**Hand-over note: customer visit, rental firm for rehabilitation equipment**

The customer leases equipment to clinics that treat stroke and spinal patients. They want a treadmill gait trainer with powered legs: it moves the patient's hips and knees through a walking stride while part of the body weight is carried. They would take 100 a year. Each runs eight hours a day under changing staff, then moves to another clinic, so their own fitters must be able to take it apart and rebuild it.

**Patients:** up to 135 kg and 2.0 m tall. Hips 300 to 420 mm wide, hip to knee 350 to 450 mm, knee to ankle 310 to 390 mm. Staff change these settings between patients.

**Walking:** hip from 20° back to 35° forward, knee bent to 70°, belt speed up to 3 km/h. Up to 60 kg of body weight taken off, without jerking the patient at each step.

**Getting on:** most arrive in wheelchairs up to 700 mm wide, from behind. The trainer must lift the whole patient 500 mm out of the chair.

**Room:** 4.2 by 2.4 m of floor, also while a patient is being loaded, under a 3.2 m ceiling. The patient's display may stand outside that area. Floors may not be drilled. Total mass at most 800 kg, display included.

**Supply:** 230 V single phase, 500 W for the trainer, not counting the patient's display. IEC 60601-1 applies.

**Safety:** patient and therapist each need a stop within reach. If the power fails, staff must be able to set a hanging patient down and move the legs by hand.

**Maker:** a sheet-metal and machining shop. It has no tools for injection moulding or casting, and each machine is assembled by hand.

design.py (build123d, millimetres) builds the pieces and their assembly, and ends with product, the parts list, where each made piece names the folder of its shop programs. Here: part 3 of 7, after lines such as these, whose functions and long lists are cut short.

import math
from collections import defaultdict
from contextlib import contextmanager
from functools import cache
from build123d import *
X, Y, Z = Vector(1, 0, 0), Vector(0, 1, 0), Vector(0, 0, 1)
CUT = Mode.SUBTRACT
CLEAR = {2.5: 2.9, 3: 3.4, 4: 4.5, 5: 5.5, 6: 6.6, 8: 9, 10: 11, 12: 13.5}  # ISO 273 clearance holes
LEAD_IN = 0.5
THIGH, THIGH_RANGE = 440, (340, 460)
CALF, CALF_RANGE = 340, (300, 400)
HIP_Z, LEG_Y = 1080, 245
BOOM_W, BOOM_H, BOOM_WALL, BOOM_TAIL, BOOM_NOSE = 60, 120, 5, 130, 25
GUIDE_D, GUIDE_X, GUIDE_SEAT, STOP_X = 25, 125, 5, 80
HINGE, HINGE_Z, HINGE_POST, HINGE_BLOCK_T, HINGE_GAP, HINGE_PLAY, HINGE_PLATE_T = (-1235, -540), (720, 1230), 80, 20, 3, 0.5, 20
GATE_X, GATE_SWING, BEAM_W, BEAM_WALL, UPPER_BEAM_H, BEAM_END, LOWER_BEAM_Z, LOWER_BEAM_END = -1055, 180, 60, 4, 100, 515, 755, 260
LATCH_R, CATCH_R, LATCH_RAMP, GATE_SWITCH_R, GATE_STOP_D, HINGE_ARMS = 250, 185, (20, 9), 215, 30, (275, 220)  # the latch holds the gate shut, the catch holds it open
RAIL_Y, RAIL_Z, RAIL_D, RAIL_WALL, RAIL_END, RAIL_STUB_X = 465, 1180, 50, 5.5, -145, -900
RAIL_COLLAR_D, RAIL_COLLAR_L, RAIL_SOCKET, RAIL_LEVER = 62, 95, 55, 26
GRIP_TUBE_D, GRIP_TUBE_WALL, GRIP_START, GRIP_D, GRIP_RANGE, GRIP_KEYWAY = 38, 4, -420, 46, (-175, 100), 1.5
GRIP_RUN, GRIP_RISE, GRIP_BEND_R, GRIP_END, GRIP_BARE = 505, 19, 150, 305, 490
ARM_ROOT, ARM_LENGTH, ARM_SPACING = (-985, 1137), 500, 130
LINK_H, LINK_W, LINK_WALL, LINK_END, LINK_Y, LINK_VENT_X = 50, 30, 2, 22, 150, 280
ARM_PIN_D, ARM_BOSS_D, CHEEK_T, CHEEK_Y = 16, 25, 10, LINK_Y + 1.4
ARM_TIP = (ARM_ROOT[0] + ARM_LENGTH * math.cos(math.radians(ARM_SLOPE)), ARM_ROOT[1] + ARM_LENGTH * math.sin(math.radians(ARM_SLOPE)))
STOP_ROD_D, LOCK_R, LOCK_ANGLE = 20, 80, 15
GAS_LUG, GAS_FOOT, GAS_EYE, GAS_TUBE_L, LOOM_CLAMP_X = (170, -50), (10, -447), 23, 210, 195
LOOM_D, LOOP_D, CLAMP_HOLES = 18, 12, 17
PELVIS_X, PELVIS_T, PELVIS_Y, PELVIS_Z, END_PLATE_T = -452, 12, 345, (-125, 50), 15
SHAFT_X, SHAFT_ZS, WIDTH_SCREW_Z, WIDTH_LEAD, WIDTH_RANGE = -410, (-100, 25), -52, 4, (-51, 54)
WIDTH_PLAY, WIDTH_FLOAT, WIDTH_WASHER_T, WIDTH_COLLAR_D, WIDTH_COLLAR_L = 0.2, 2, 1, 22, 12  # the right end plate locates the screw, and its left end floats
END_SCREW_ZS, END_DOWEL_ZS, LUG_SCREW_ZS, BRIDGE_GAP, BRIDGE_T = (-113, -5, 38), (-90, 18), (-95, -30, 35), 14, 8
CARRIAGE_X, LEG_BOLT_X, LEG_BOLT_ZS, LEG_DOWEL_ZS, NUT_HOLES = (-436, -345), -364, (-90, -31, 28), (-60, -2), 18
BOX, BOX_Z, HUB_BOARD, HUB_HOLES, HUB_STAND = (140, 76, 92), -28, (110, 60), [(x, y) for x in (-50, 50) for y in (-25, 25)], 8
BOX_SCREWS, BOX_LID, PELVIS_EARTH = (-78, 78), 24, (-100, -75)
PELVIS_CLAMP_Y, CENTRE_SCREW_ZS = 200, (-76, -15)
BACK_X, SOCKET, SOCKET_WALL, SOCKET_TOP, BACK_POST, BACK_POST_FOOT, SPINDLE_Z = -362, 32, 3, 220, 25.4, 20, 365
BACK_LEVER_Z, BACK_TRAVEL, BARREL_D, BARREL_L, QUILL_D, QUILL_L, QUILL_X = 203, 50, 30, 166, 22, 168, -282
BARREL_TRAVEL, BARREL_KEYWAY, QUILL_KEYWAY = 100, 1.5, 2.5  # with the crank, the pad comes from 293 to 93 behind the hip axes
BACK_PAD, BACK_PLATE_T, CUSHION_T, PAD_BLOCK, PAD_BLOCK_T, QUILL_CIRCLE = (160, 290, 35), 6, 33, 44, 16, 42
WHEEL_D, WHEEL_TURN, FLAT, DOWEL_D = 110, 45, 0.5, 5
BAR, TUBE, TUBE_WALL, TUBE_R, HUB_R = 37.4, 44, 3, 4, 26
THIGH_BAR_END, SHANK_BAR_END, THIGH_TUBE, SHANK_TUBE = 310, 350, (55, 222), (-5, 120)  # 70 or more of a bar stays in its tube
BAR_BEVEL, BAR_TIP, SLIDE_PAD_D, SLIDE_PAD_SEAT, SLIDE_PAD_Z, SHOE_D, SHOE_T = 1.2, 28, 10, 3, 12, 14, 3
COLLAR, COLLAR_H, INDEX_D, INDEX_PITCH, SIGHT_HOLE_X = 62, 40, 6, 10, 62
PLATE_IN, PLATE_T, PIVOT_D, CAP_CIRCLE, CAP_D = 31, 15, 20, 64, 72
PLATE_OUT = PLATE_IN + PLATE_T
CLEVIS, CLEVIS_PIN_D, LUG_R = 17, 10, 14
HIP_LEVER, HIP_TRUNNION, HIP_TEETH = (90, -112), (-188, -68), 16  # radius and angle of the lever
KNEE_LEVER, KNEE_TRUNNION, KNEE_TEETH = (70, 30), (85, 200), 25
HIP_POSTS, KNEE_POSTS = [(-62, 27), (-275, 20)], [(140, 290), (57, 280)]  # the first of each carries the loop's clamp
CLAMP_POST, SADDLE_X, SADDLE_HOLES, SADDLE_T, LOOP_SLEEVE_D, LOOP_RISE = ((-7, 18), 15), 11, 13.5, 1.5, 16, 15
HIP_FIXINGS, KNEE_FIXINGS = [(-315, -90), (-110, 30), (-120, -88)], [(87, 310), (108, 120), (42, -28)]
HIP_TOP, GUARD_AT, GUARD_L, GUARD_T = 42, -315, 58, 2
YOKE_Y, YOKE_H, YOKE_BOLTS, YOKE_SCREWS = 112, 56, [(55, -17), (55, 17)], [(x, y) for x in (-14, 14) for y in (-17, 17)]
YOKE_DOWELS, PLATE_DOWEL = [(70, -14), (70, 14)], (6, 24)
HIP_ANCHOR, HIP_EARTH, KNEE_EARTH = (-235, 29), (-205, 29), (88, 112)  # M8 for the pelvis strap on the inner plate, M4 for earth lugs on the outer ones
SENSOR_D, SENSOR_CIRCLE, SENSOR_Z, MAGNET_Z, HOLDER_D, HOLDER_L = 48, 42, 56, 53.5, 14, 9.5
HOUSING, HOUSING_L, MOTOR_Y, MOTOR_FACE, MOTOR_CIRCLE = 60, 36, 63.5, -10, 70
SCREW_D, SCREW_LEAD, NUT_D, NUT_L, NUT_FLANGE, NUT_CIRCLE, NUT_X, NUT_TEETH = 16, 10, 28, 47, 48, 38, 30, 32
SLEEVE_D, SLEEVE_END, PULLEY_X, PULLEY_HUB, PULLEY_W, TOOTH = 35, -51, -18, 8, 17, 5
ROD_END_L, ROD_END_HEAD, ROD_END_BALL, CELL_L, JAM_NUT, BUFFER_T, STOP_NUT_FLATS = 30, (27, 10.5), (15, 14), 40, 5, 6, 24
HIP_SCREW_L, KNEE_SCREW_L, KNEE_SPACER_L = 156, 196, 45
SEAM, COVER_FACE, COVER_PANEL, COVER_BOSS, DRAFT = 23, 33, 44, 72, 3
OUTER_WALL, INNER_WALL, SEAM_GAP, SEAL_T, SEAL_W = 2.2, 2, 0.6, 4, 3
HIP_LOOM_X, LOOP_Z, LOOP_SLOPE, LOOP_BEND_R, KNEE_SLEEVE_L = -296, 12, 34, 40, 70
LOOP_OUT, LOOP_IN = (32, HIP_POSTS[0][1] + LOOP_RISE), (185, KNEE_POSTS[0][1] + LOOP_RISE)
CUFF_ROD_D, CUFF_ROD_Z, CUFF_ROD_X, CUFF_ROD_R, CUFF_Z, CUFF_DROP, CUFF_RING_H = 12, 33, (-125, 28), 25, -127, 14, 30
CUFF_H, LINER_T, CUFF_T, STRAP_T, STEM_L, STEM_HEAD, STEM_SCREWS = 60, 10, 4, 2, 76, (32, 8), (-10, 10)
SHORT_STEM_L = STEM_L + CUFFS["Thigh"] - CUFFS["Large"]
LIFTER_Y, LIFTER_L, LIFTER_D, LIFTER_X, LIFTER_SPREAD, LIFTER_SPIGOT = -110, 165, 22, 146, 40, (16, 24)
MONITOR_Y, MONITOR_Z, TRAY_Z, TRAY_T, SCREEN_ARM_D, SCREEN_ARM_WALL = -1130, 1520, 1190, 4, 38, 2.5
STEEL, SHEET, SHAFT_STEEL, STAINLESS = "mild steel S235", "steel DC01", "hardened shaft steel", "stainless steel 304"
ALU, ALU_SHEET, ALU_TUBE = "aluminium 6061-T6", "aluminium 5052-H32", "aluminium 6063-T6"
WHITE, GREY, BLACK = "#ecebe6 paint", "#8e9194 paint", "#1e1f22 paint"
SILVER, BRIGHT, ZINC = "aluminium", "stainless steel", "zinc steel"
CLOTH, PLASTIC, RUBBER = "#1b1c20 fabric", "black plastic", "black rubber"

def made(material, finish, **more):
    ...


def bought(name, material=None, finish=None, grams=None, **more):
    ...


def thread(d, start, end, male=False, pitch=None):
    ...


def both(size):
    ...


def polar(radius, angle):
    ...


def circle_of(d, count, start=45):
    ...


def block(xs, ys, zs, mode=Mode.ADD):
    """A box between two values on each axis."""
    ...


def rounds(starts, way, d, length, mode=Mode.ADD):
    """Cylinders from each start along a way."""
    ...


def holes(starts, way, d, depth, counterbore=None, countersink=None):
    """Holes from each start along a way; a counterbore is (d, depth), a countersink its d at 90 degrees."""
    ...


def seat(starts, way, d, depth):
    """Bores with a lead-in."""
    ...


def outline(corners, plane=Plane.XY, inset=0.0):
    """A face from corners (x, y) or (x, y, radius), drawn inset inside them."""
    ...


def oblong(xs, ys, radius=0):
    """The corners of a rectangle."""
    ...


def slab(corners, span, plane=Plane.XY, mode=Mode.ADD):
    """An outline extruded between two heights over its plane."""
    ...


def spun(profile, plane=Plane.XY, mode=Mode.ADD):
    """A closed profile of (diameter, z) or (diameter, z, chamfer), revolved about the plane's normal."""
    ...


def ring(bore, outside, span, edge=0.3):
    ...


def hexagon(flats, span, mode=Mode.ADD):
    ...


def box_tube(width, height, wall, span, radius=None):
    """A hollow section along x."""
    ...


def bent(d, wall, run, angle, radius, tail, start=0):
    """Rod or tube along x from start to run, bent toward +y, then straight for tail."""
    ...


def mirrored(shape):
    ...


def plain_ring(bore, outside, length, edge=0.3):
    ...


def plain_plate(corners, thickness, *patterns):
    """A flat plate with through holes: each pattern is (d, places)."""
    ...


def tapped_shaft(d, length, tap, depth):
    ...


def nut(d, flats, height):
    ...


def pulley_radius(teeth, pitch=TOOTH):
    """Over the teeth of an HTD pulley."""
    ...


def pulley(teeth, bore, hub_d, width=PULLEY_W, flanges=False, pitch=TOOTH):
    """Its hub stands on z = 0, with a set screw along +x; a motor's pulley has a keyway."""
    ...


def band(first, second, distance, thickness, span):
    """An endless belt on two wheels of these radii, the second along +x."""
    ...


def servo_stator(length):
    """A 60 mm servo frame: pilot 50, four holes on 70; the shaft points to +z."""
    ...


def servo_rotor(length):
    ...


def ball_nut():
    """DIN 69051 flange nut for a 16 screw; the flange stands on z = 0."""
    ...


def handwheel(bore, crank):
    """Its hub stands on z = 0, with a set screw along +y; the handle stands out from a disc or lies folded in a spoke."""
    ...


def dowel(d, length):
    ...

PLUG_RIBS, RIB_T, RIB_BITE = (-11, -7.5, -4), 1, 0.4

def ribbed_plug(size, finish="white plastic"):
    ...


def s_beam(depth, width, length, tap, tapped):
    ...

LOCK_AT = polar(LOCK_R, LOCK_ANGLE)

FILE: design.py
@made(STEEL, WHITE)
def make_strike():  # its ramps lift the pins of latch and catch; each hole is drilled through its plunger's hole with the gate on that stop
    (run, rise), edge = LATCH_RAMP, BEAM_W / 2
    with BuildPart() as part:
        slab([(-edge, 0), (edge, 0), (edge, HINGE_BLOCK_T - rise), (edge - run, HINGE_BLOCK_T), (run - edge, HINGE_BLOCK_T), (-edge, HINGE_BLOCK_T - rise)],
             (CATCH_R - 22, LATCH_R + 22), Plane.YZ)
        holes([(x, 0, HINGE_BLOCK_T) for x in (CATCH_R, LATCH_R)], -Z, 10.2, HINGE_BLOCK_T)
    return part.part


@bought("inductive safety switch M12 x 1, 24 V", "brass C360", "chrome", 30, threads=[thread(12, (0, 0, 0), (0, 0, 35), True, 1)])
def make_gate_switch():
    with BuildPart() as part:
        spun([(0, 0), (12, 0, LEAD_IN), (12, 35), (10, 35), (10, 45), (0, 45)])
    return part.part


@made(STEEL, WHITE, threads=[thread(20, (*LOCK_AT, 0), (*LOCK_AT, CHEEK_T), pitch=1.5)])
def make_gate_cheek():  # from the upper pivot
    rear, bottom = GATE_X + BEAM_W / 2 - ARM_ROOT[0], GAS_FOOT[1] - 25
    corners = [(rear, bottom), (35, bottom, 24), (35, -175, 30), (115, -90, 25), (115, 88, 25), (rear, 88)]
    return plain_plate(corners, CHEEK_T, (ARM_PIN_D, [(0, 0), (0, -ARM_SPACING)]), (20, [LOCK_AT]), (8, [GAS_FOOT]))


@made(STEEL, WHITE)
def make_stop_rod():
    with BuildPart() as part:
        rounds([(0, 0, -CHEEK_Y)], Z, STOP_ROD_D, 2 * CHEEK_Y)
    return part.part


RAIL_STARTS = {"right": RAIL_STUB_X - BOOM_W / 2 - 10, "left": GATE_X - BEAM_W / 2 - 10}
RAIL_LEVER_X = RAIL_END - RAIL_SOCKET + RAIL_LEVER


def handrail(start):
    rounds([(start, 0, 0)], X, RAIL_D, RAIL_END - start)
    holes([(start, 0, 0)], X, RAIL_D - 2 * RAIL_WALL, RAIL_END - start)
    holes([(RAIL_LEVER_X, 0, 0)], -Z, 6, RAIL_D)


@made("structural steel S355", WHITE)
def make_right_handrail():
    with BuildPart() as part:
        handrail(RAIL_STARTS["right"])
        holes([(RAIL_STUB_X, 0, 0)], -Y, 12, RAIL_D)  # the stop button's lead
    return part.part


@bought("rubber sleeve 7 x 12 x 10", "rubber CR", RUBBER)
def make_rail_sleeve():
    return plain_ring(7, 12.2, 10, 0.5)


@made("structural steel S355", WHITE)
def make_left_handrail():
    with BuildPart() as part:
        handrail(RAIL_STARTS["left"])
        holes([(GATE_X, 0, 0)], -Y, 12, RAIL_D)  # the stop button's lead, into the upper beam
    return part.part


@made(STAINLESS, BRIGHT)
def make_rail_collar():
    with BuildPart() as part:
        spun([(RAIL_D + 0.3, 0, LEAD_IN), (RAIL_COLLAR_D, 0, 2), (RAIL_COLLAR_D, RAIL_COLLAR_L, 3), (GRIP_TUBE_D + 0.4, RAIL_COLLAR_L, LEAD_IN), (GRIP_TUBE_D + 0.4, RAIL_SOCKET), (RAIL_D + 0.3, RAIL_SOCKET)])
        holes([(0, 0, RAIL_LEVER)], X, CLEAR[6], RAIL_COLLAR_D)
    return part.part


GRIP_TUBE = (GRIP_RUN, GRIP_RISE, GRIP_BEND_R, GRIP_END)


@made(STEEL, "#17171a paint")
def make_grip_tube():
    key_x, under = RAIL_LEVER_X - GRIP_START, GRIP_TUBE_D / 2
    with BuildPart() as part:
        bent(GRIP_TUBE_D, GRIP_TUBE_WALL, *GRIP_TUBE)
        keyway_ends = (key_x - GRIP_RANGE[1] - 3.1, key_x - GRIP_RANGE[0] + 3.1)  # the lever's tip keeps it from turning and from pulling out
        slab(oblong(keyway_ends, both(6.2), 3.1), (under - GRIP_KEYWAY, under), Plane.XZ, CUT)
    return part.part


@bought("foam grip sleeve 38 x 4 x 370", "foam", RUBBER, 40)
def make_grip():
    with BuildPart() as part:
        bent(GRIP_D, (GRIP_D - GRIP_TUBE_D) / 2, *GRIP_TUBE, GRIP_BARE)
    return part.part

@made(ALU, "#1e1f22 paint", threads=[thread(20, (0, 0, 6), (0, 0, 14), True, 1.5)])
def make_rail_adapter():  # M20 x 1.5 for the stop box's cable entry
    bore = GRIP_TUBE_D - 2 * GRIP_TUBE_WALL
    with BuildPart() as part:
        spun([(10, -25), (bore - 0.3, -25, 1), (bore - 0.3, 0), (GRIP_D, 0), (GRIP_D, 3), (17.5, 3), (17.5, 6), (20, 6), (20, 14, 1), (10, 14)])
    return part.part


def round_plug(bore, head):
    ribs = [corner for z in PLUG_RIBS for corner in ((bore - 3, z), (bore + 2 * RIB_BITE, z), (bore + 2 * RIB_BITE, z + RIB_T), (bore - 3, z + RIB_T))]
    with BuildPart() as part:
        spun([(0, 0), (bore - 6, 0), (bore - 6, -12), (bore - 3, -12), *ribs, (bore - 3, 0), (head, 0), (head, 6, 3), (0, 6)])
    return part.part


@ribbed_plug("38 x 2.5")
def make_arm_plug():
    return round_plug(SCREEN_ARM_D - 2 * SCREEN_ARM_WALL, SCREEN_ARM_D)


@ribbed_plug("50 x 5.5")
def make_rail_plug():
    return round_plug(RAIL_D - 2 * RAIL_WALL, RAIL_D)


STOP_BOX = "emergency stop box, mushroom head, pull to reset, two normally closed contacts 24 V"
STOP_BOX_W, CONTACT_Z = 62, 52
BUTTON_AT = (STOP_BOX_W / 2, 0, 80)


@bought(STOP_BOX, "PC", "#f0a21c plastic", 170, threads=[thread(20, (0, 0, 0), (12, 0, 0), pitch=1.5)])
def make_stop_box():
    with BuildPart() as part:
        block((0, STOP_BOX_W), both(STOP_BOX_W), (-32, BUTTON_AT[2] - 8))
        fillet(part.edges(), 7)
        block((12, STOP_BOX_W - 4), both(STOP_BOX_W - 10), (-26, CONTACT_Z), CUT)
        holes([(0, 0, 0)], X, 20, 12)
        rounds([BUTTON_AT], -Z, 30, 8)
        holes([BUTTON_AT], -Z, 22.3, 22)
    return part.part


@bought(STOP_BOX, "PC", "#c42a22 plastic", 25)
def make_stop_button():
    with BuildPart() as part:
        spun([(0, -18), (22, -18), (22, 4), (46, 4), (48, 9), (40, 14), (22, 17), (0, 18)])
    return part.part


# ---------------------------------------------------------------- parallelogram


@made(STEEL, WHITE)
def make_arm_link():
    with BuildPart() as part:
        box_tube(LINK_H, LINK_W, LINK_WALL, (-LINK_END, ARM_LENGTH + LINK_END))
        holes([(x, 0, -LINK_W / 2) for x in (0, ARM_LENGTH)], Z, ARM_BOSS_D, LINK_W)
        holes([(LOCK_R, 0, -LINK_W / 2)], Z, 10.5, LINK_W)
        holes([(LINK_VENT_X, LINK_H / 2, 0)], -Y, 4, LINK_WALL)  # vent for welding
    return part.part


@made(STEEL, WHITE)
def make_arm_boss():  # the bores are reamed in line after welding
    with BuildPart() as part:
        spun([(18, 0, LEAD_IN), (ARM_BOSS_D - 0.1, 0), (ARM_BOSS_D - 0.1, LINK_W + 4, LEAD_IN), (18, LINK_W + 4)])
    return part.part


@made(STEEL, WHITE)
def make_arm_tie():
    with BuildPart() as part:
        box_tube(30, 60, LINK_WALL, both(2 * (LINK_Y - LINK_W)))
        holes([(0, -15, 0)], Y, 5, LINK_WALL)  # vent
    return part.part


@made(STEEL, WHITE)
def make_spring_lug():
    x, y = GAS_LUG
    corners = [(x - 16, y - 16, 15), (x + 20, y - 16, 15), (LOOM_CLAMP_X + 12, -25, 5), (LOOM_CLAMP_X + 12, 23, 3), (x - 16, 23, 3)]
    return plain_plate(corners, CHEEK_T, (8, [GAS_LUG]), (4, [(LOOM_CLAMP_X, a) for a in both(2 * CLAMP_HOLES)]))


@made(SHAFT_STEEL, "steel")
def make_arm_pin():
    return tapped_shaft(ARM_PIN_D, 2 * (CHEEK_Y + CHEEK_T), 8, 24)


GAS_SPRING = "gas spring 10 x 22, stroke 140, 370 between the eyes when extended, 850 N"


def gas_eye():
    rounds([(0, 0, -GAS_EYE / 2)], Z, 20, GAS_EYE)


@bought(GAS_SPRING, STEEL, BLACK, 260)
def make_gas_spring_tube():
    with BuildPart() as part:
        gas_eye()
        spun([(0, 7), (10, 7), (10, 18), (22, 22), (22, GAS_TUBE_L, 1.5), (10.1, GAS_TUBE_L), (10.1, 25), (0, 25)], Plane.YZ)
        holes([(0, 0, -GAS_EYE / 2)], Z, 10.1, GAS_EYE)
    return part.part


@bought(GAS_SPRING, "steel C45", "chrome", 120)
def make_gas_spring_rod():
    with BuildPart() as part:
        gas_eye()
        rounds([(7, 0, 0)], X, 10, 195)
        holes([(0, 0, -GAS_EYE / 2)], Z, 10.1, GAS_EYE)
    return part.part


@bought("shoulder screw ISO 7379, 10 x 25, M8", "alloy steel 42CrMo4", "blackened steel", threads=[thread(8, (0, 0, 0), (0, 0, -10), True)])
def make_shoulder_screw():
    with BuildPart() as part:
        spun([(0, -10), (8, -10, 0.8), (8, 0), (10, 0), (10, 25.5), (16, 25.5), (16, 32.5, LEAD_IN), (0, 32.5)])
        hexagon(5, (28.5, 32.5), CUT)
    return part.part


# ---------------------------------------------------------------- pelvis unit: x forward, y up, z across, from the hip axis

PELVIS_FRONT = PELVIS_X + PELVIS_T
PIVOTS = [(ARM_TIP[0], ARM_TIP[1] - HIP_Z - drop) for drop in (0, ARM_SPACING)]
LUG_Z = CHEEK_Y + CHEEK_T / 2
SHAFT_SPOTS = [(SHAFT_X, y) for y in SHAFT_ZS]
NUT_SPOTS = [(SHAFT_X, WIDTH_SCREW_Z + y) for y in both(2 * NUT_HOLES)]
SOCKET_REAR = BACK_X - SOCKET / 2
BARREL_REAR = BACK_X + BACK_POST / 2 - BARREL_L
WIDTH_SCREW = "lead screw Tr16 x 4, left and right hand, with two bronze flange nuts"


@made(ALU, SILVER)
def make_pelvis_plate():  # x across, y up; z = 0 is its back
    with BuildPart() as part:
        slab(oblong(both(2 * PELVIS_Y), PELVIS_Z), (0, PELVIS_T))
        holes([(x, y, PELVIS_T) for x in both(2 * LUG_Z) for y in LUG_SCREW_ZS], -Z, CLEAR[6], PELVIS_T, (11, 6.5))
        holes([(x, y) for x in both(28) for y in (SHAFT_ZS[0] - 19, SHAFT_ZS[1] + 19)], Z, CLEAR[5], PELVIS_T)
        holes([(x, BOX_Z + y) for x, y in HUB_HOLES], Z, 3, PELVIS_T)
        holes([PELVIS_EARTH, *[(x, BOX_Z) for x in BOX_SCREWS]], Z, 4, PELVIS_T)
        for side in (-1, 1):
            holes([(side * PELVIS_Y, y, PELVIS_T / 2) for y in END_SCREW_ZS], -side * X, 6, 20)
            holes([(side * PELVIS_Y, y, PELVIS_T / 2) for y in END_DOWEL_ZS], -side * X, DOWEL_D - 0.02, 15)
            holes([(side * PELVIS_CLAMP_Y + x, PELVIS_Z[0], PELVIS_T / 2) for x in both(2 * CLAMP_HOLES)], Y, 4, 14)
    return part.part


@made(ALU, SILVER)
def make_pelvis_lug():  # from the upper pivot
    front, low = PELVIS_X - PIVOTS[0][0], -ARM_SPACING
    with BuildPart() as part:
        slab([(front, 15), (15, 23, 10), (-23, 23, 23), (-23, -23, 23), (12, -23, 7), (12, low + 23, 7), (-23, low + 23, 23), (-23, low - 23, 23), (front, low - 23)], both(CHEEK_T))
        holes([(0, y, -CHEEK_T / 2) for y in (0, low)], Z, ARM_PIN_D, CHEEK_T)
        holes([(front, y - PIVOTS[0][1], 0) for y in LUG_SCREW_ZS], -X, 6, 17)
    return part.part


@made(ALU, SILVER)
def make_pelvis_end():  # from the guide shafts' plane
    with BuildPart() as part:
        slab(oblong((PELVIS_X - SHAFT_X, 30), PELVIS_Z, 10), both(END_PLATE_T))
        for side in (-1, 1):
            seat([(0, y, side * END_PLATE_T / 2) for y in SHAFT_ZS], -side * Z, GUIDE_D, END_PLATE_T)
            seat([(0, WIDTH_SCREW_Z, side * END_PLATE_T / 2)], -side * Z, 16, END_PLATE_T)
        for d, heights in ((CLEAR[6], END_SCREW_ZS), (DOWEL_D + 0.02, END_DOWEL_ZS)):  # dowels carry the hips' torque
            holes([(PELVIS_X + PELVIS_T / 2 - SHAFT_X, y, -END_PLATE_T / 2) for y in heights], Z, d, END_PLATE_T)
    return part.part


@made(SHAFT_STEEL, "chrome")
def make_width_shaft():
    return tapped_shaft(GUIDE_D, 2 * (PELVIS_Y + END_PLATE_T), 8, 24)


@made(ALU, SILVER)
def make_bridge_spacer():
    return plain_ring(CLEAR[8], 36, BRIDGE_GAP, LEAD_IN)


@made(ALU, SILVER)
def make_bridge():
    return plain_plate(oblong(both(38), (SHAFT_ZS[0] - 19, SHAFT_ZS[1] + 19), 14), BRIDGE_T, (CLEAR[8], [(0, y) for y in SHAFT_ZS]), (13, [(0, WIDTH_SCREW_Z)]))


WHEEL_SEAT = PELVIS_Y + END_PLATE_T + BRIDGE_GAP + BRIDGE_T + 1
WIDTH_COLLAR_SEAT = PELVIS_Y + END_PLATE_T + WIDTH_WASHER_T + WIDTH_PLAY / 2


@bought(WIDTH_SCREW, "steel C45", "steel")
def make_width_screw():
    with BuildPart() as part:
        flange, far = PELVIS_Y - 1, -PELVIS_Y - END_PLATE_T
        left, right = WIDTH_FLOAT - flange, flange - WIDTH_PLAY / 2
        spun([(0, far), (12, far, LEAD_IN), (12, left), (16, left), (16, right), (12, right), (12, WHEEL_SEAT + 18, LEAD_IN), (0, WHEEL_SEAT + 18)])
        slab(oblong(both(12), (6 - FLAT, 7)), (WIDTH_COLLAR_SEAT, WHEEL_SEAT + 18), Plane.XY.rotated((0, 0, WHEEL_TURN)), CUT)  # for the set screws of collar and handwheel
    return part.part


@bought("thrust washer 12 x 22 x 1, oiled bronze", "sintered bronze", "bronze")
def make_width_washer():
    return plain_ring(12.2, WIDTH_COLLAR_D, WIDTH_WASHER_T, 0.1)


@bought("shaft collar DIN 705, 12 x 22 x 12", STEEL, ZINC, threads=[thread(6, (0, 6, WIDTH_COLLAR_L / 2), (0, WIDTH_COLLAR_D / 2, WIDTH_COLLAR_L / 2))])
def make_width_collar():  # set on a feeler gauge at assembly, it gives the screw its end play
    with BuildPart() as part:
        ring(12.05, WIDTH_COLLAR_D, (0, WIDTH_COLLAR_L), LEAD_IN)
        holes([(0, 0, WIDTH_COLLAR_L / 2)], Y, 6, WIDTH_COLLAR_D / 2)
    return part.part


@bought(WIDTH_SCREW, "phosphor bronze", "bronze")
def make_width_nut():
    with BuildPart() as part:
        spun([(16.1, -30), (23.95, -30, LEAD_IN), (23.95, 0), (45, 0), (45, 7, LEAD_IN), (16.1, 7)])
        holes([(0, y) for y in both(2 * NUT_HOLES)], Z, CLEAR[4], 7)
    return part.part


@bought("shaft collar DIN 705, 25 x 40 x 16", STEEL, ZINC, threads=[thread(6, (12.5, 0, 8), (20, 0, 8))])
def make_shaft_collar():
    with BuildPart() as part:
        ring(GUIDE_D + 0.05, 40, (0, 16), LEAD_IN)
        holes([(0, 0, 8)], X, 6, 20)
    return part.part


@bought("handwheel 110 with fold-away handle, bore 12", "PA6-GF30", "#2c2a2c plastic", 190, threads=[thread(5, (0, 6, 6), (0, 14, 6))])
def make_width_wheel():
    return handwheel(12, False)


@bought("disc handwheel 110 with revolving handle, bore 10", "PA6-GF30", "#2c2a2c plastic", 190, threads=[thread(5, (0, 5, 6), (0, 14, 6))])
def make_back_wheel():
    return handwheel(10, True)


@made(ALU, WHITE)
def make_hip_carriage():  # from the guide shafts' plane
    with BuildPart() as part:
        slab(oblong([x - SHAFT_X for x in CARRIAGE_X], (PELVIS_Z[0] + 2, PELVIS_Z[1] - 2), 6), both(2 * PLATE_IN))
        for side in (-1, 1):
            way, face = -side * Z, side * PLATE_IN
            seat([(0, y, face) for y in SHAFT_ZS], way, 32, PLATE_IN)
            seat([(0, WIDTH_SCREW_Z, face)], way, 24, PLATE_IN)
            holes([(0, y, face) for _, y in NUT_SPOTS], way, 4, 14)
            holes([(LEG_BOLT_X - SHAFT_X, y, face) for y in LEG_BOLT_ZS], way, 8, 24)
            holes([(LEG_BOLT_X - SHAFT_X, y, face) for y in LEG_DOWEL_ZS], way, PLATE_DOWEL[0] + 0.02, 14)
    return part.part


@made(ALU, SILVER)
def make_centre_block():  # from the guide shafts' plane
    rear, front = PELVIS_FRONT - SHAFT_X, SOCKET_REAR - SHAFT_X
    with BuildPart() as part:
        slab(oblong((rear, front), PELVIS_Z), both(40))
        holes([(0, y, -20) for y in SHAFT_ZS], Z, 26, 40)
        slab(oblong((rear - 10, 9), (WIDTH_SCREW_Z - 9, WIDTH_SCREW_Z + 9), 9), both(40), mode=CUT)
        holes([(rear, y, z) for z in both(28) for y in (SHAFT_ZS[0] - 19, SHAFT_ZS[1] + 19)], X, 5, 14)
        holes([(front, y, 0) for y in CENTRE_SCREW_ZS], -X, 6, 18)
    return part.part


@made(ALU_TUBE, SILVER)
def make_back_socket():  # x up, z forward; the tube is sharp inside, like the post
    with BuildPart() as part:
        box_tube(SOCKET, SOCKET, SOCKET_WALL, (PELVIS_Z[0] + 25, SOCKET_TOP), SOCKET_WALL)
        holes([(y, 0, -SOCKET / 2) for y in CENTRE_SCREW_ZS], Z, CLEAR[6], SOCKET)
        holes([(y, 0, 0) for y in CENTRE_SCREW_ZS], Z, 11, SOCKET)
        holes([(BACK_LEVER_Z, 0, 0)], Z, CLEAR[6], SOCKET)
    return part.part


@made(ALU, SILVER)
def make_socket_boss():  # the clamp lever's thread
    return plain_ring(6, 16, 9)


@made(ALU, SILVER)
def make_back_post():  # from the spindle's axis, which is z
    half, foot = BACK_POST / 2, BACK_POST_FOOT - SPINDLE_Z
    with BuildPart() as part:
        slab([(-half, foot), (half, foot), (half, -45, 20), (21, -20, 20), (21, 24, 5), (-21, 24, 5), (-21, -20, 20), (-half, -45, 20)], both(BACK_POST))
        seat([(0, 0, -half)], Z, BARREL_D, BACK_POST)
        holes([(0, 0, 0)], Y, 6, 24)
    return part.part


BARREL_KEY = BARREL_L - BACK_POST / 2


def keyway_on_top(d, depth, span):
    """For the tip of an M6 screw, which travels over a span along z."""
    slab(oblong(both(6.2), (span[0] - 3.1, span[1] + 3.1), 3.1), (-d, depth - d / 2), Plane.XZ, CUT)


@made(STAINLESS, BRIGHT)
def make_back_barrel():  # slides in the post, where the star knob clamps it; a set screw in its underside keys the quill
    d = BARREL_D - 0.06
    with BuildPart() as part:
        spun([(10.05, 0), (d, 0, 1), (d, BARREL_L, 1), (QUILL_D, BARREL_L, LEAD_IN), (QUILL_D, 10), (10.05, 10)])
        keyway_on_top(BARREL_D, BARREL_KEYWAY, (BARREL_KEY - BARREL_TRAVEL, BARREL_KEY))
        holes([(0, 0, BARREL_KEY)], -Y, 6, BARREL_D)
    return part.part


SPINDLE_FLAT = {"-X": ((-6, FLAT - 5), both(10), (-12, -1))}  # for the handwheel's set screw


@made("steel C45", "blackened steel", threads=[thread(12, (0, 0, 19), (0, 0, 145), True)])
def make_back_spindle():
    with BuildPart() as part:
        spun([(0, -18.2), (10, -18.2, LEAD_IN), (10, 10), (18, 10), (18, 14), (9.4, 14), (9.4, 19), (12, 19), (12, 145, 1), (0, 145)])
        block(*SPINDLE_FLAT["-X"], CUT)
    return part.part


QUILL_KEY = QUILL_L - (QUILL_X - BACK_X)


@made(ALU, SILVER, threads=[thread(12, (0, 0, 0), (0, 0, 25))])
def make_back_quill():
    with BuildPart() as part:
        spun([(12, 0), (QUILL_D - 0.06, 0, 1), (QUILL_D - 0.06, QUILL_L, 1), (13, QUILL_L), (13, 25), (12, 25)])
        keyway_on_top(QUILL_D, QUILL_KEYWAY, (QUILL_KEY - BACK_TRAVEL, QUILL_KEY + BACK_TRAVEL))
    return part.part


@made(ALU, SILVER)
def make_pad_block():  # the quill is pressed in, and bears on the back plate
    with BuildPart() as part:
        slab(oblong(both(PAD_BLOCK), both(PAD_BLOCK), 3), (0, PAD_BLOCK_T))
        seat([(0, 0, PAD_BLOCK_T)], -Z, QUILL_D - 0.12, PAD_BLOCK_T)
        holes([(*spot, PAD_BLOCK_T) for spot in circle_of(QUILL_CIRCLE, 4)], -Z, CLEAR[4], PAD_BLOCK_T, (8, 5))
    return part.part


@made(ALU_SHEET, "#4a4744 paint")
def make_back_plate():
    width, height, radius = BACK_PAD
    return plain_plate(oblong(both(width), both(height), radius), BACK_PLATE_T, (4, circle_of(QUILL_CIRCLE, 4)), (14, [(0, 0)]), (5, [(0, y) for y in both(200)]))


def cushion(width, height, radius, thickness, edge, inset=0.0):
    with BuildPart() as part:
        corners = oblong(both(width), both(height), radius)
        loft([outline(corners), outline(corners, Plane.XY.offset(thickness), thickness * math.tan(math.radians(DRAFT)))], ruled=True)
        fillet(part.faces().sort_by(Axis.Z)[-1].edges(), edge)
    return part.part


@made("foam", "#2a2a2c rubber")
def make_back_cushion():  # self-skinned polyurethane
    return cushion(*BACK_PAD, CUSHION_T, 14)


@made("foam", "#2a2a2c rubber")
def make_hip_pad():  # self-skinned polyurethane
    return cushion(170, 84, 35, 19, 10)


@made("PA12", "#b9bab8 paint")
def make_junction_box():
    width, height, depth = BOX
    with BuildPart() as part:
        slab(oblong(both(width), both(height), 6), (0, depth))
        fillet(part.faces().sort_by(Axis.Z)[-1].edges(), 4)
        lid = (height / 2 - BOX_LID - 1.2, height / 2 - BOX_LID)  # the lid's seam; box and lid are printed as one
        block(both(width), lid, (0, depth), CUT)
        slab([(0.8 - width / 2, 0), (width / 2 - 0.8, 0), (width / 2 - 0.8, depth - 0.8, 3.2), (0.8 - width / 2, depth - 0.8, 3.2)], (-lid[1], -lid[0]), Plane.XZ)
        slab(oblong(both(width + 30), both(24), 6), (0, 4))
        slab(oblong(both(width - 6), both(height - 6), 3), (0, depth - 3), mode=CUT)
        holes([(x, 0) for x in BOX_SCREWS], Z, CLEAR[4], 4)
        for x in (-35, 35):  # cables
            block((x - 5, x + 5), (-height, -height / 2 + 4), (0, 36), CUT)
    return part.part


@made("FR4", "green plastic")
def make_hub_board():
    return plain_plate(oblong(both(HUB_BOARD[0]), both(HUB_BOARD[1]), 3), 1.6, (3.2, HUB_HOLES))


def spacer_bolt(d, flats, length, stud):
    with BuildPart() as part:
        hexagon(flats, (0, length))
        rounds([(0, 0, -stud)], Z, d, stud)
        holes([(0, 0, length)], -Z, d, length - 1)
    return part.part


@bought("spacer bolt M3 x 8, male and female", "brass C360", "brass", threads=[thread(3, (0, 0, 0), (0, 0, -6), True), thread(3, (0, 0, HUB_STAND), (0, 0, 1))])
def make_board_spacer():
    return spacer_bolt(3, 5.5, HUB_STAND, 6)


# ---------------------------------------------------------------- actuator

JOINT_MOTOR = "AC servo motor 230 V 200 W, 0.64 N m rated and 1.9 peak, 3000 rpm and 5000 at most, with encoder"
HIP_BALL_SCREW, KNEE_BALL_SCREW = [f"ball screw 16 x 10 x {length} with flange nut, ends machined" for length in (HIP_SCREW_L, KNEE_SCREW_L)]


@bought(JOINT_MOTOR, ALU, BLACK, 700)
def make_joint_motor():
    return servo_stator(95)


@bought(JOINT_MOTOR, "steel C45", "steel", 200)
def make_joint_rotor():
    return servo_rotor(95)


@made(ALU, SILVER)
def make_nut_housing():  # z along the screw; seats for two 71807, and a face for a 60 mm servo
    half, end = HOUSING / 2 - 0.1, HOUSING_L / 2  # play between the trunnions' bushes
    with BuildPart() as part:
        slab(oblong((-half, half), (-half, MOTOR_Y + half), 6), (-end, MOTOR_FACE))
        slab(oblong((-half, half), (-half, half), 6), (MOTOR_FACE, end))
        holes([(0, 0, -end)], Z, 43, HOUSING_L)
        for side in (-1, 1):
            seat([(0, 0, side * end)], -side * Z, 47, 7)
            seat([(side * half, 0, 0)], -side * X, 9.98, half)
        seat([(0, MOTOR_Y, MOTOR_FACE)], -Z, 52, end + MOTOR_FACE)  # with M4 in its 5.5 holes, the motor shifts 0.75 each way to tension the belt
        holes([(x, MOTOR_Y + y, -end) for x, y in circle_of(MOTOR_CIRCLE, 4)], Z, 4, end + MOTOR_FACE)
    return part.part


@made("steel C45", "blackened steel")
def make_nut_sleeve():
    end, nut_face = HOUSING_L / 2, PULLEY_X - PULLEY_HUB - PULLEY_W
    with BuildPart() as part:
        spun([(NUT_D, SLEEVE_END, 0.3), (SLEEVE_D, SLEEVE_END, 1), (SLEEVE_D, nut_face + 1), (33, nut_face + 1), (33, nut_face + 4), (SLEEVE_D, nut_face + 4),
              (SLEEVE_D, -end), (SLEEVE_D + 0.02, 0.3 - end), (SLEEVE_D + 0.02, end),
              (38.5, end), (38.5, end + 1), (NUT_FLANGE, end + 1), (NUT_FLANGE, NUT_X, LEAD_IN), (NUT_D, NUT_X, LEAD_IN)])
        holes([(*spot, NUT_X) for spot in circle_of(NUT_CIRCLE, 4)], -Z, 4, 10)
    return part.part


def ball_screw(length):
    """M10 at z = 0 for the load cell, tapped M6 at its tail."""
    with BuildPart() as part:
        spun([(0, 16 - length), (6, 16 - length), (6, -length), (SCREW_D, -length, LEAD_IN), (SCREW_D, 0, LEAD_IN), (10, 0), (10, 16, 1), (0, 16)])
    return part.part


def screw_ends(length):
    return [thread(10, (0, 0, 0), (0, 0, 16), True), thread(6, (0, 0, -length), (0, 0, 16 - length))]


@bought(HIP_BALL_SCREW, "steel C45", "steel", threads=screw_ends(HIP_SCREW_L))
def make_hip_screw():
    return ball_screw(HIP_SCREW_L)


@bought(HIP_BALL_SCREW, "steel C45", "steel")
def make_hip_nut():
    return ball_nut()


@bought(KNEE_BALL_SCREW, "steel C45", "steel", threads=screw_ends(KNEE_SCREW_L))
def make_knee_screw():
    return ball_screw(KNEE_SCREW_L)


@bought(KNEE_BALL_SCREW, "steel C45", "steel")
def make_knee_nut():
    return ball_nut()


@made("rubber NBR", "#c8901c rubber")
def make_stroke_buffer():
    return plain_plate(oblong(both(25), both(25), 12.5), BUFFER_T, (SCREW_D, [(0, 0)]))


@made(STEEL, ZINC, threads=[thread(10, (0, 0, 0), (0, 0, JAM_NUT))])
def make_stop_nut():  # locks the load cell on the screw, and backs the hip's front buffer or the knee's spacer
    return nut(10, STOP_NUT_FLATS, JAM_NUT)


@made(ALU, SILVER)
def make_buffer_spacer():
    return plain_ring(SCREW_D + 0.2, 22, KNEE_SPACER_L)


@made("steel C45", ZINC)
def make_tail_washer():
    return plain_ring(CLEAR[6], 24, 3)


@bought("S-beam load cell 3 kN, M10, 350 ohm bridge", ALU, SILVER, 60, threads=[thread(10, (0, 0, z), (0, 0, z + 12)) for z in (0, CELL_L - 12)])
def make_load_cell():
    return s_beam(16, 34, CELL_L, 10, 12)


@bought("rod end M10, bore 10, with spherical bearing", "steel C45", ZINC, 55, threads=[thread(10, (0, 0, -18), (0, 0, -ROD_END_L - 11), True)])
def make_rod_end():
    with BuildPart() as part:
        for d, width in (ROD_END_HEAD, ROD_END_BALL):
            rounds([(-width / 2, 0, 0)], X, d, width)
        rounds([(0, 0, -10)], -Z, 10, ROD_END_L + 1)
        holes([(-CLEVIS / 2, 0, 0)], X, CLEVIS_PIN_D, CLEVIS)
    return part.part


@made("acetal (POM)", "white plastic")
def make_fork_washer():  # fills the fork, so that the screw's torque can't twist the rod end
    (outside, head), (ball, wide), face = ROD_END_HEAD, ROD_END_BALL, CLEVIS / 2 - 0.15
    with BuildPart() as part:
        spun([(ball + 0.4, head / 2), (outside, head / 2), (outside, face, 0.3), (CLEVIS_PIN_D + 0.2, face), (CLEVIS_PIN_D + 0.2, wide / 2), (ball + 0.4, wide / 2)])
    return part.part


@bought("self-adhesive cable tie mount with tie", "PA6", PLASTIC, 2)
def make_cable_tie():
    with BuildPart() as part:
        block(both(14), (0, 1.2), both(14))
        rounds([(0, 5, -2)], Z, 9, 4)
        holes([(0, 5, -2)], Z, 7.1, 4)
    return part.part


@bought("slit rubber sleeve 4 x 8.3 x 6", "rubber CR", RUBBER)
def make_lead_sleeve():
    return plain_ring(4.1, 8.3, 6, 0.2)


@made("alloy steel 42CrMo4", "blackened steel")
def make_clevis_pin():  # groove for DIN 6799 8
    d = CLEVIS_PIN_D - 0.03
    with BuildPart() as part:
        spun([(0, 2.5), (14, 2.5, LEAD_IN), (14, 0), (d, 0), (d, -BAR - 0.1), (8, -BAR - 0.1), (8, -BAR - 1.15), (d, -BAR - 1.15), (d, -BAR - 3, LEAD_IN), (0, -BAR - 3)])
    return part.part


@bought("timing pulley HTD 5M, 32 teeth, bore 35", ALU, SILVER, threads=[thread(4, (SLEEVE_D / 2, 0, 4.5), (23, 0, 4.5))])
def make_nut_pulley():
    return pulley(NUT_TEETH, SLEEVE_D, 46)


@bought("timing pulley HTD 5M, 16 teeth, bore 11 with keyway", ALU, SILVER, threads=[thread(4, (5.5, 0, 4.5), (10.5, 0, 4.5))])
def make_hip_pulley():
    return pulley(HIP_TEETH, 11, 21, flanges=True)


@bought("timing pulley HTD 5M, 25 teeth, bore 11 with keyway", ALU, SILVER, threads=[thread(4, (5.5, 0, 4.5), (10.5, 0, 4.5))])
def make_knee_pulley():
    return pulley(KNEE_TEETH, 11, 21, flanges=True)


@bought("timing belt HTD 250-5M-15", "rubber CR", RUBBER, flexible=True)
def make_hip_belt():
    return band(pulley_radius(NUT_TEETH), pulley_radius(HIP_TEETH), MOTOR_Y, 1.8, both(15))


@bought("timing belt HTD 270-5M-15", "rubber CR", RUBBER, flexible=True)
def make_knee_belt():
    return band(pulley_radius(NUT_TEETH), pulley_radius(KNEE_TEETH), MOTOR_Y, 1.8, both(15))


# ---------------------------------------------------------------- legs

THIGH_INDEX = [THIGH_TUBE[1] - COLLAR_H / 2 - length for length in range(THIGH_RANGE[0], THIGH_RANGE[1] + 1, INDEX_PITCH)]
SHANK_INDEX = [SHANK_TUBE[1] - COLLAR_H / 2 - length for length in range(CALF_RANGE[0], CALF_RANGE[1] + 1, INDEX_PITCH)]
KNEE_YOKE_BOLTS, KNEE_DOWELS = [[(x, YOKE_Y + y) for x, y in places] for places in (YOKE_BOLTS, YOKE_DOWELS)]
HIP_BOLTS, HIP_DOWELS = [[(LEG_BOLT_X, y) for y in heights] for heights in (LEG_BOLT_ZS, LEG_DOWEL_ZS)]
CAP_SPOTS = circle_of(CAP_CIRCLE, 3, 60)
HIP_PIN, KNEE_PIN = Vector(polar(*HIP_LEVER)), Vector(polar(*KNEE_LEVER))
THIGH_FORK, SHANK_FORK = ((HIP_PIN.X - LUG_R, -BAR / 2), (HIP_PIN.Y - 35, HIP_PIN.Y + 40)), ((24, KNEE_PIN.X + 30), (-40, KNEE_PIN.Y + 30))


def side_plate(corners, windows, trunnion, posts, fixings, bolts, dowels, earth):
    """The plate on the +z side of a joint: seats for a 6004 and the trunnion's bush; two dowels locate it and carry the torque."""
    with BuildPart() as part:
        slab(corners, (PLATE_IN, PLATE_OUT))
        for window in windows:
            slab(window, (PLATE_IN, PLATE_OUT), mode=CUT)
        seat([(0, 0, PLATE_IN)], Z, 42, 12)
        holes([(0, 0, PLATE_OUT)], -Z, 36, PLATE_T, (CAP_D + 0.2, 1))
        seat([(*trunnion, PLATE_IN)], Z, 14, PLATE_T)
        holes([(*spot, PLATE_IN) for spot in (*CAP_SPOTS, earth)], Z, 4, PLATE_T)
        holes([(*spot, PLATE_IN) for spot in dowels], Z, PLATE_DOWEL[0] - 0.02, PLATE_T)
        holes([(*spot, PLATE_IN) for spot in fixings], Z, 5, PLATE_T)
        holes([(*spot, PLATE_OUT) for spot in posts], -Z, CLEAR[6], PLATE_T, (11, 6.5))
        holes([(*spot, PLATE_OUT) for spot in bolts], -Z, CLEAR[8], PLATE_T, (14, 8.5))
    return part.part


@made(ALU, WHITE)
def make_hip_plate_a():
    rear = SHAFT_X + 27
    corners = [(rear, HIP_TOP, 5), (HIP_TOP, HIP_TOP, HIP_TOP), (HIP_TOP, -34, HIP_TOP), (-70, -62, 60), (-105, -103, 20), (rear, -103, 5)]
    windows = [[(-250, 16, 9), (-80, 16, 9), (-62, -38, 9), (-225, -38, 9)], [(-322, -14, 9), (-285, 2, 9), (-225, -85, 9), (-290, -85, 9), (-322, -60, 9)]]
    with BuildPart() as part:
        add(side_plate(corners, windows, HIP_TRUNNION, HIP_POSTS, HIP_FIXINGS, HIP_BOLTS, HIP_DOWELS, HIP_EARTH))
        holes([(*HIP_ANCHOR, PLATE_IN)], Z, 8, PLATE_T)
        holes([(GUARD_AT, HIP_TOP, PLATE_IN + PLATE_T / 2)], -Y, 4, 12)
    return part.part


GUARD_SCREWS = [(0, y) for y in both(2 * PLATE_IN + PLATE_T)]


@made(ALU_SHEET, WHITE)
def make_belt_guard():  # shuts the gap between hip cover and carriage
    return plain_plate(oblong(both(GUARD_L), both(2 * PLATE_OUT), 2), GUARD_T, (CLEAR[4], GUARD_SCREWS))


@made(ALU, WHITE)
def make_hip_plate_b():
    return mirrored(make_hip_plate_a())


@made(ALU, WHITE)
def make_knee_plate_a():
    corners = [(-54, -54, 54), (60, -54, 45), (124, 110, 100), (124, 268, 15), (152, 282, 10), (152, 301, 10), (98, 321, 10), (74, 317, 20), (46, 288, 20), (44, 54, 12), (-54, 54, 54)]
    windows = [[(72, 135, 9), (110, 135, 9), (110, 176, 9), (60, 176, 9), (60, 152, 9)], [(58, 224, 9), (106, 224, 9), (90, 292, 9), (70, 262, 9), (58, 256, 9)]]
    return side_plate(corners, windows, KNEE_TRUNNION, KNEE_POSTS, KNEE_FIXINGS, KNEE_YOKE_BOLTS, KNEE_DOWELS, KNEE_EARTH)


@made(ALU, WHITE)
def make_knee_plate_b():
    return mirrored(make_knee_plate_a())


@made(ALU, SILVER)
def make_plate_post():
    return tapped_shaft(14, 2 * PLATE_IN, 6, 18)


SADDLE_SPOTS = [(0, y) for y in both(2 * SADDLE_HOLES)]


@made(ALU, SILVER)
def make_clamp_post():  # a post between the side plates that takes the pull on the loop from hip to knee
    xs, height = CLAMP_POST
    with BuildPart() as part:
        block(xs, both(height), both(2 * PLATE_IN))
        for side in (-1, 1):
            holes([(0, 0, side * PLATE_IN)], -side * Z, 6, 18)
        holes([(SADDLE_X, height / 2, LOOP_Z + z) for _, z in SADDLE_SPOTS], -Y, 4, height)
    return part.part


@bought("cable saddle 15, two screws", STEEL, ZINC)
def make_cable_saddle():  # squeezes the sleeve onto the cable
    radius, rise, end = LOOP_SLEEVE_D / 2 - 0.4, LOOP_RISE - CLAMP_POST[1] / 2, SADDLE_HOLES + 4.5
    with BuildPart() as part:
        block(both(12), both(2 * end), (0, SADDLE_T))
        for more, mode in ((SADDLE_T, Mode.ADD), (0, CUT)):
            half = radius + more
            slab([(-half, 0), (half, 0), (half, rise + half, half), (-half, rise + half, half)], both(12), Plane.YZ, mode)
        holes(SADDLE_SPOTS, Z, CLEAR[4], SADDLE_T)
    return part.part


SLEEVE_START = CLAMP_POST[0][0] + 8

@bought("rubber cable sleeve 12 x 16 x 120", "rubber CR", RUBBER)
def make_hip_sleeve():  # from the clamp out through the shell's notch: it keeps the loop off the edges, and from kinking
    run = LOOP_OUT[0] - HIP_POSTS[0][0] - LOOP_BEND_R * math.tan(math.radians(LOOP_SLOPE / 2))
    with BuildPart() as part:
        bent(LOOP_SLEEVE_D, (LOOP_SLEEVE_D - LOOP_D) / 2, run, LOOP_SLOPE, LOOP_BEND_R, 15, SLEEVE_START)
    return part.part


@bought(f"rubber cable sleeve 12 x 16 x {KNEE_SLEEVE_L}", "rubber CR", RUBBER)
def make_knee_sleeve():
    with BuildPart() as part:
        rounds([(SLEEVE_START, 0, 0)], X, LOOP_SLEEVE_D, KNEE_SLEEVE_L)
        holes([(SLEEVE_START, 0, 0)], X, LOOP_D, KNEE_SLEEVE_L)
    return part.part


@made("alloy steel 42CrMo4", "blackened steel")
def make_pivot_shaft():  # seats for two 6004; its nut clamps inner rings, spacers and link as one
    face = PLATE_IN + 12
    with BuildPart() as part:
        spun([(0, -face - 2.5), (26, -face - 2.5, LEAD_IN), (26, -face), (PIVOT_D, -face), (PIVOT_D, face - 3), (18.6, face - 3), (18.6, face - 0.5), (PIVOT_D, face - 0.5),
              (PIVOT_D, face + 7, 0.7), (HOLDER_D, face + 7, 0.3), (HOLDER_D, MAGNET_Z - HOLDER_L), (0, MAGNET_Z - HOLDER_L)])
    return part.part


@made("brass C360", "brass")
def make_magnet_holder():  # holds the magnet above the shaft's end, 4 from the nearest steel
    d = HOLDER_D - 0.04
    with BuildPart() as part:
        spun([(0, -HOLDER_L), (d, -HOLDER_L, LEAD_IN), (d, 0, 0.3), (6.05, 0), (6.05, -3), (0, -3)])
    return part.part


@bought("NdFeB magnet 6 x 3, magnetised across its diameter", finish="chrome", grams=0.6)
def make_sensor_magnet():
    with BuildPart() as part:
        rounds([(0, 0, 0)], Z, 6, 3)
    return part.part


@made(ALU, SILVER)
def make_hip_spacer():
    return plain_ring(PIVOT_D + 0.1, 26.5, PLATE_IN - BAR / 2)


@made(ALU, "#b79f6e paint")
def make_knee_disc():
    length = PLATE_IN - BAR / 2
    with BuildPart() as part:
        spun([(PIVOT_D + 0.1, 0, LEAD_IN), (2 * HUB_R, 0), (2 * HUB_R, 0.8), (106, 0.8, LEAD_IN), (106, length - 0.8, LEAD_IN), (26.5, length - 0.8), (26.5, length), (PIVOT_D + 0.1, length)])
    return part.part


CAP_TOP = SEAM + COVER_BOSS - OUTER_WALL
SENSOR_SPOTS, CAP_LEADS, CAP_LEAD_Z = circle_of(SENSOR_CIRCLE, 2, 90), both(11), SENSOR_Z - 2.8


@made(ALU, SILVER)
def make_sensor_cap():
    foot, floor = PLATE_OUT - 1, SENSOR_Z + 1.6
    with BuildPart() as part:
        spun([(SENSOR_D + 1, foot, LEAD_IN), (CAP_D, foot, LEAD_IN), (CAP_D, foot + 4), (55, foot + 4), (55, floor + 9, 2), (16, floor + 9), (16, CAP_TOP, LEAD_IN),
              (6, CAP_TOP), (6, CAP_TOP - 18), (0, CAP_TOP - 18), (0, floor + 2), (35, floor + 2), (35, floor), (SENSOR_D + 1, floor)])
        holes([(*spot, foot) for spot in CAP_SPOTS], Z, CLEAR[4], 4)
        holes([(*spot, floor) for spot in SENSOR_SPOTS], Z, 2.5, 7)
        holes([(0, y, CAP_LEAD_Z) for y in CAP_LEADS], X, 8, CAP_D)  # each passes a JST GH plug of 4 ways
    return part.part


@made("FR4", "green plastic")
def make_sensor_board():
    return plain_plate(oblong(both(SENSOR_D), both(SENSOR_D), SENSOR_D / 2), 1.6, (2.7, SENSOR_SPOTS))


def bevel_tracks(end, index, side):
    """The ends of the lines along which a 90 degree cutter's tip bevels the sliding edges of one face."""
    return [[(x, y, side * (BAR / 2 - BAR_BEVEL - 1)) for y in (-end - 3, index[0] + COLLAR_H / 2 + 5)] for x in both(BAR + 2)]


def link_bar(corners, end, lever, slot, pocket_top, index):
    """A bar with its hub, the fork for the rod end, a lightening pocket, the index holes and four seats for slide pads."""
    pocket, flank = (BAR_TIP - end, pocket_top), BAR_BEVEL + 2
    slab(corners, both(BAR))
    block(*slot, both(CLEVIS), CUT)
    slab(oblong(pocket, both(BAR - 12), 8), (6 - BAR / 2, BAR / 2), Plane.YZ, CUT)
    for side in (-1, 1):
        face = side * BAR / 2
        seat([(0, 0, face)], -side * Z, PIVOT_D + 0.02, BAR)
        holes([(face, BAR_TIP / 2 - end, z) for z in both(2 * SLIDE_PAD_Z)], -side * X, SLIDE_PAD_D, SLIDE_PAD_SEAT)
        for (x, start, z), top in bevel_tracks(end, index, side):  # clear of the tube's round corners
            slab([(x, z), (x + flank, z + side * flank), (x - flank, z + side * flank)], (-top[1], -start), Plane.XZ, CUT)
            spun([(0, 0), (2 * flank, flank), (0, flank)], Plane(top, x_dir=Y, z_dir=side * Z), CUT)
        slab(oblong(both(6.4), (index[-1] - 3.2, index[0] + 3.2), 3.2), sorted((face, face - 2 * side)), mode=CUT)
    holes([(*polar(*lever), -BAR / 2)], Z, CLEVIS_PIN_D, BAR)
    holes([(0, y, -BAR / 2) for y in index], Z, INDEX_D + 0.1, BAR)


@made(ALU, WHITE)
def make_thigh_bar():
    half, (x, y) = BAR / 2, polar(*HIP_LEVER)
    corners = [(half, -THIGH_BAR_END, 2), (half, -40, 30), (HUB_R, -15, 30), (HUB_R, HUB_R, HUB_R), (-HUB_R, HUB_R, HUB_R), (-HUB_R, -15, 30), (-half, -40, 20),
               (-half, y + 30, 9), (x - LUG_R, y + 8, LUG_R), (x - LUG_R, y - LUG_R, LUG_R - 1), (-half, y - LUG_R - 4, 8), (-half, -THIGH_BAR_END, 2)]
    with BuildPart() as part:
        link_bar(corners, THIGH_BAR_END, HIP_LEVER, THIGH_FORK, -110, THIGH_INDEX)
    return part.part


@made(ALU, WHITE)
def make_shank_bar():
    half, (x, y) = BAR / 2, polar(*KNEE_LEVER)
    corners = [(half, -SHANK_BAR_END, 2), (half, -35, 30), (x + LUG_R + 4, y - 4, LUG_R), (x + 6, y + LUG_R + 8, LUG_R), (x - 28, HUB_R, 15),
               (-HUB_R, HUB_R, HUB_R), (-HUB_R, -15, 30), (-half, -40, 20), (-half, -SHANK_BAR_END, 2)]
    with BuildPart() as part:
        link_bar(corners, SHANK_BAR_END, KNEE_LEVER, SHANK_FORK, LIFTER_Y - 18, SHANK_INDEX)
        holes([(half, LIFTER_Y, 0)], -X, LIFTER_SPIGOT[0], LIFTER_SPIGOT[1] + 2)
        holes([(half - LIFTER_SPIGOT[1] / 2, LIFTER_Y, -half)], Z, DOWEL_D - 0.02, BAR)
    return part.part


@made("acetal (POM)", "white plastic")
def make_slide_pad():  # four fill the tube's bore at the bar's tip
    with BuildPart() as part:
        spun([(0, 0), (SLIDE_PAD_D + 0.08, 0, 0.3), (SLIDE_PAD_D + 0.08, SLIDE_PAD_SEAT + 0.2, 0.3), (0, SLIDE_PAD_SEAT + 0.2)])
    return part.part


@made("steel C45", "blackened steel")
def make_clamp_shoe():  # lies in the tube's wall and spreads the lever's force over the bar
    return dowel(SHOE_D - 0.2, SHOE_T)


def link_tube(span):
    """x up, y back, z across."""
    at = span[1] - COLLAR_H / 2
    with BuildPart() as part:
        box_tube(TUBE, TUBE, TUBE_WALL, span, TUBE_R)
        holes([(at, 0, -TUBE / 2)], Z, CLEAR[6], TUBE)
        holes([(at, 0, 0)], Y, SHOE_D, TUBE)
    return part.part


@made(ALU_TUBE, WHITE)
def make_thigh_tube():
    return link_tube(THIGH_TUBE)


@made(ALU_TUBE, WHITE)
def make_shank_tube():
    with BuildPart() as part:
        add(link_tube(SHANK_TUBE))
        holes([(SIGHT_HOLE_X, 0, -TUBE / 2)], Z, 8, TUBE)  # the bar shows in it as long as it lies deep enough
    return part.part


def round_tube(height):
    """The opening for a link's tube, along z."""
    slab(oblong(both(TUBE + 0.2), both(TUBE + 0.2), TUBE_R + 0.1), both(height), mode=CUT)


@made(ALU, "#c9c6bc paint")
def make_link_collar():  # z along the link, +y outward
    half = COLLAR / 2
    with BuildPart() as part:
        slab(oblong(both(COLLAR), both(COLLAR), 5), both(COLLAR_H))
        round_tube(COLLAR_H)
        holes([(0, half, 0)], -Y, 12, half)
        holes([(0, -half, 0)], Y, 6, half)
        holes([(-half, 0, 0)], X, 6, half)
    return part.part


RING_OUT = CUFF_ROD_Z + CUFF_ROD_D / 2 + 10


def rod_clamp():
    holes([(-30, CUFF_ROD_Z, 0)], X, CUFF_ROD_D + 0.2, 60)
    holes([(0, RING_OUT, 0)], -Y, 6, RING_OUT - CUFF_ROD_Z)
    holes([(0, -30, 0)], Y, 6, 30)


@made(ALU, "#c9c6bc paint")
def make_knee_yoke():  # z along the link, +y outward
    tip = YOKE_DOWELS[0][0] + 8
    wing = [(30, 14, 4), (42, 14, 4), (42, PLATE_IN), (tip, PLATE_IN, 2), (tip, 13, 2), (48, 13, 4.5)]
    with BuildPart() as part:
        slab([(-30, -30, 5), (30, -30, 3), *[(x, -y, *r) for x, y, *r in wing], *wing[::-1], (30, RING_OUT, 5), (-30, RING_OUT, 5)], both(YOKE_H))
        round_tube(YOKE_H)
        rod_clamp()
        for side in (-1, 1):
            holes([(x, side * PLATE_IN, z) for x, z in YOKE_BOLTS], -side * Y, 8, PLATE_IN)
            holes([(x, side * PLATE_IN, z) for x, z in YOKE_DOWELS], -side * Y, PLATE_DOWEL[0] + 0.02, PLATE_IN)
        holes([(x, RING_OUT, z) for x, z in YOKE_SCREWS], -Y, 5, RING_OUT, (CLEAR[5], 15))
    return part.part


@made(ALU, "#c9c6bc paint")
def make_ankle_ring():
    with BuildPart() as part:
        slab(oblong(both(60), (-30, RING_OUT), 5), both(CUFF_RING_H))
        round_tube(CUFF_RING_H)
        rod_clamp()
    return part.part


@made(ALU, "#c9c6bc paint")
def make_calf_ring():
    side = BAR + 0.2
    with BuildPart() as part:
        slab(oblong(both(60), (-30, RING_OUT), 5), both(CUFF_RING_H))
        block(both(side), both(side), both(CUFF_RING_H), CUT)
        holes([(x, y, -CUFF_RING_H / 2) for x in both(side - 5) for y in both(side - 5)], Z, 8.4, CUFF_RING_H)  # corner reliefs
        rod_clamp()
    return part.part


CUFF_ROD = (CUFF_ROD_X[1] - CUFF_ROD_X[0] - CUFF_ROD_R, 90, CUFF_ROD_R, CUFF_ROD_Z - CUFF_Z + 28 - CUFF_ROD_R)
CUFF_TAIL = (CUFF_ROD[0] + CUFF_ROD_R - 7, CUFF_ROD[0] + CUFF_ROD_R + 7), (CUFF_ROD_R + CUFF_ROD[3] - 90, CUFF_ROD_R + CUFF_ROD[3] + 1)
CUFF_FLAT = CUFF_ROD_D / 2 - FLAT
CUFF_FLATS = {"-Y": ((-1, 90), (-7, -CUFF_FLAT), both(14)), "+Z": (*CUFF_TAIL, (CUFF_FLAT, 7)), "-Z": (*CUFF_TAIL, (-7, -CUFF_FLAT))}


@made("alloy steel 42CrMo4", "chrome")
def make_cuff_rod():
    with BuildPart() as part:
        bent(CUFF_ROD_D, 0, *CUFF_ROD)
        for spans in CUFF_FLATS.values():
            block(*spans, CUT)
    return part.part


@made(ALU, SILVER)
def make_cross_clamp():  # the rod runs along z, the cuff's stem along x above it
    with BuildPart() as part:
        slab(oblong(both(30), (-14, CUFF_DROP + 14), 3), both(30))
        holes([(0, 0, -15)], Z, CUFF_ROD_D + 0.2, 30)
        holes([(-15, CUFF_DROP, 0)], X, CUFF_ROD_D + 0.2, 30)
        holes([(0, -14, 0)], Y, 6, 14)
        holes([(0, CUFF_DROP + 14, 0)], -Y, 6, 14)
    return part.part


STEM_FLAT = {"+X": ((CUFF_FLAT, 7), both(14), (-STEM_L - 1, -STEM_HEAD[1] - 6))}  # for the cross clamp's set screw


def cuff_stem(length):
    head, thick = STEM_HEAD
    with BuildPart() as part:
        spun([(0, -length), (CUFF_ROD_D, -length, 1), (CUFF_ROD_D, -thick, 1), (head, -thick, LEAD_IN), (head, 0, LEAD_IN), (0, 0)])
        holes([(x, 0) for x in STEM_SCREWS], -Z, 5, thick)
        block(*STEM_FLAT["+X"], CUT)
    return part.part


@made(STAINLESS, BRIGHT)
def make_cuff_stem():  # the same on the three smaller cuffs, so that each goes in any place
    return cuff_stem(STEM_L)


@made(STAINLESS, BRIGHT)
def make_short_stem():  # on the large cuff: the calf's stem swings past its end when the knee is fully bent
    return cuff_stem(SHORT_STEM_L)


def cuff_holes(radius, thickness, d, angle, heights):
    way = Vector(math.cos(math.radians(angle)), 0, -math.sin(math.radians(angle)))
    holes([way * (radius - 1) + Y * y for y in heights], way, d, thickness + 2)
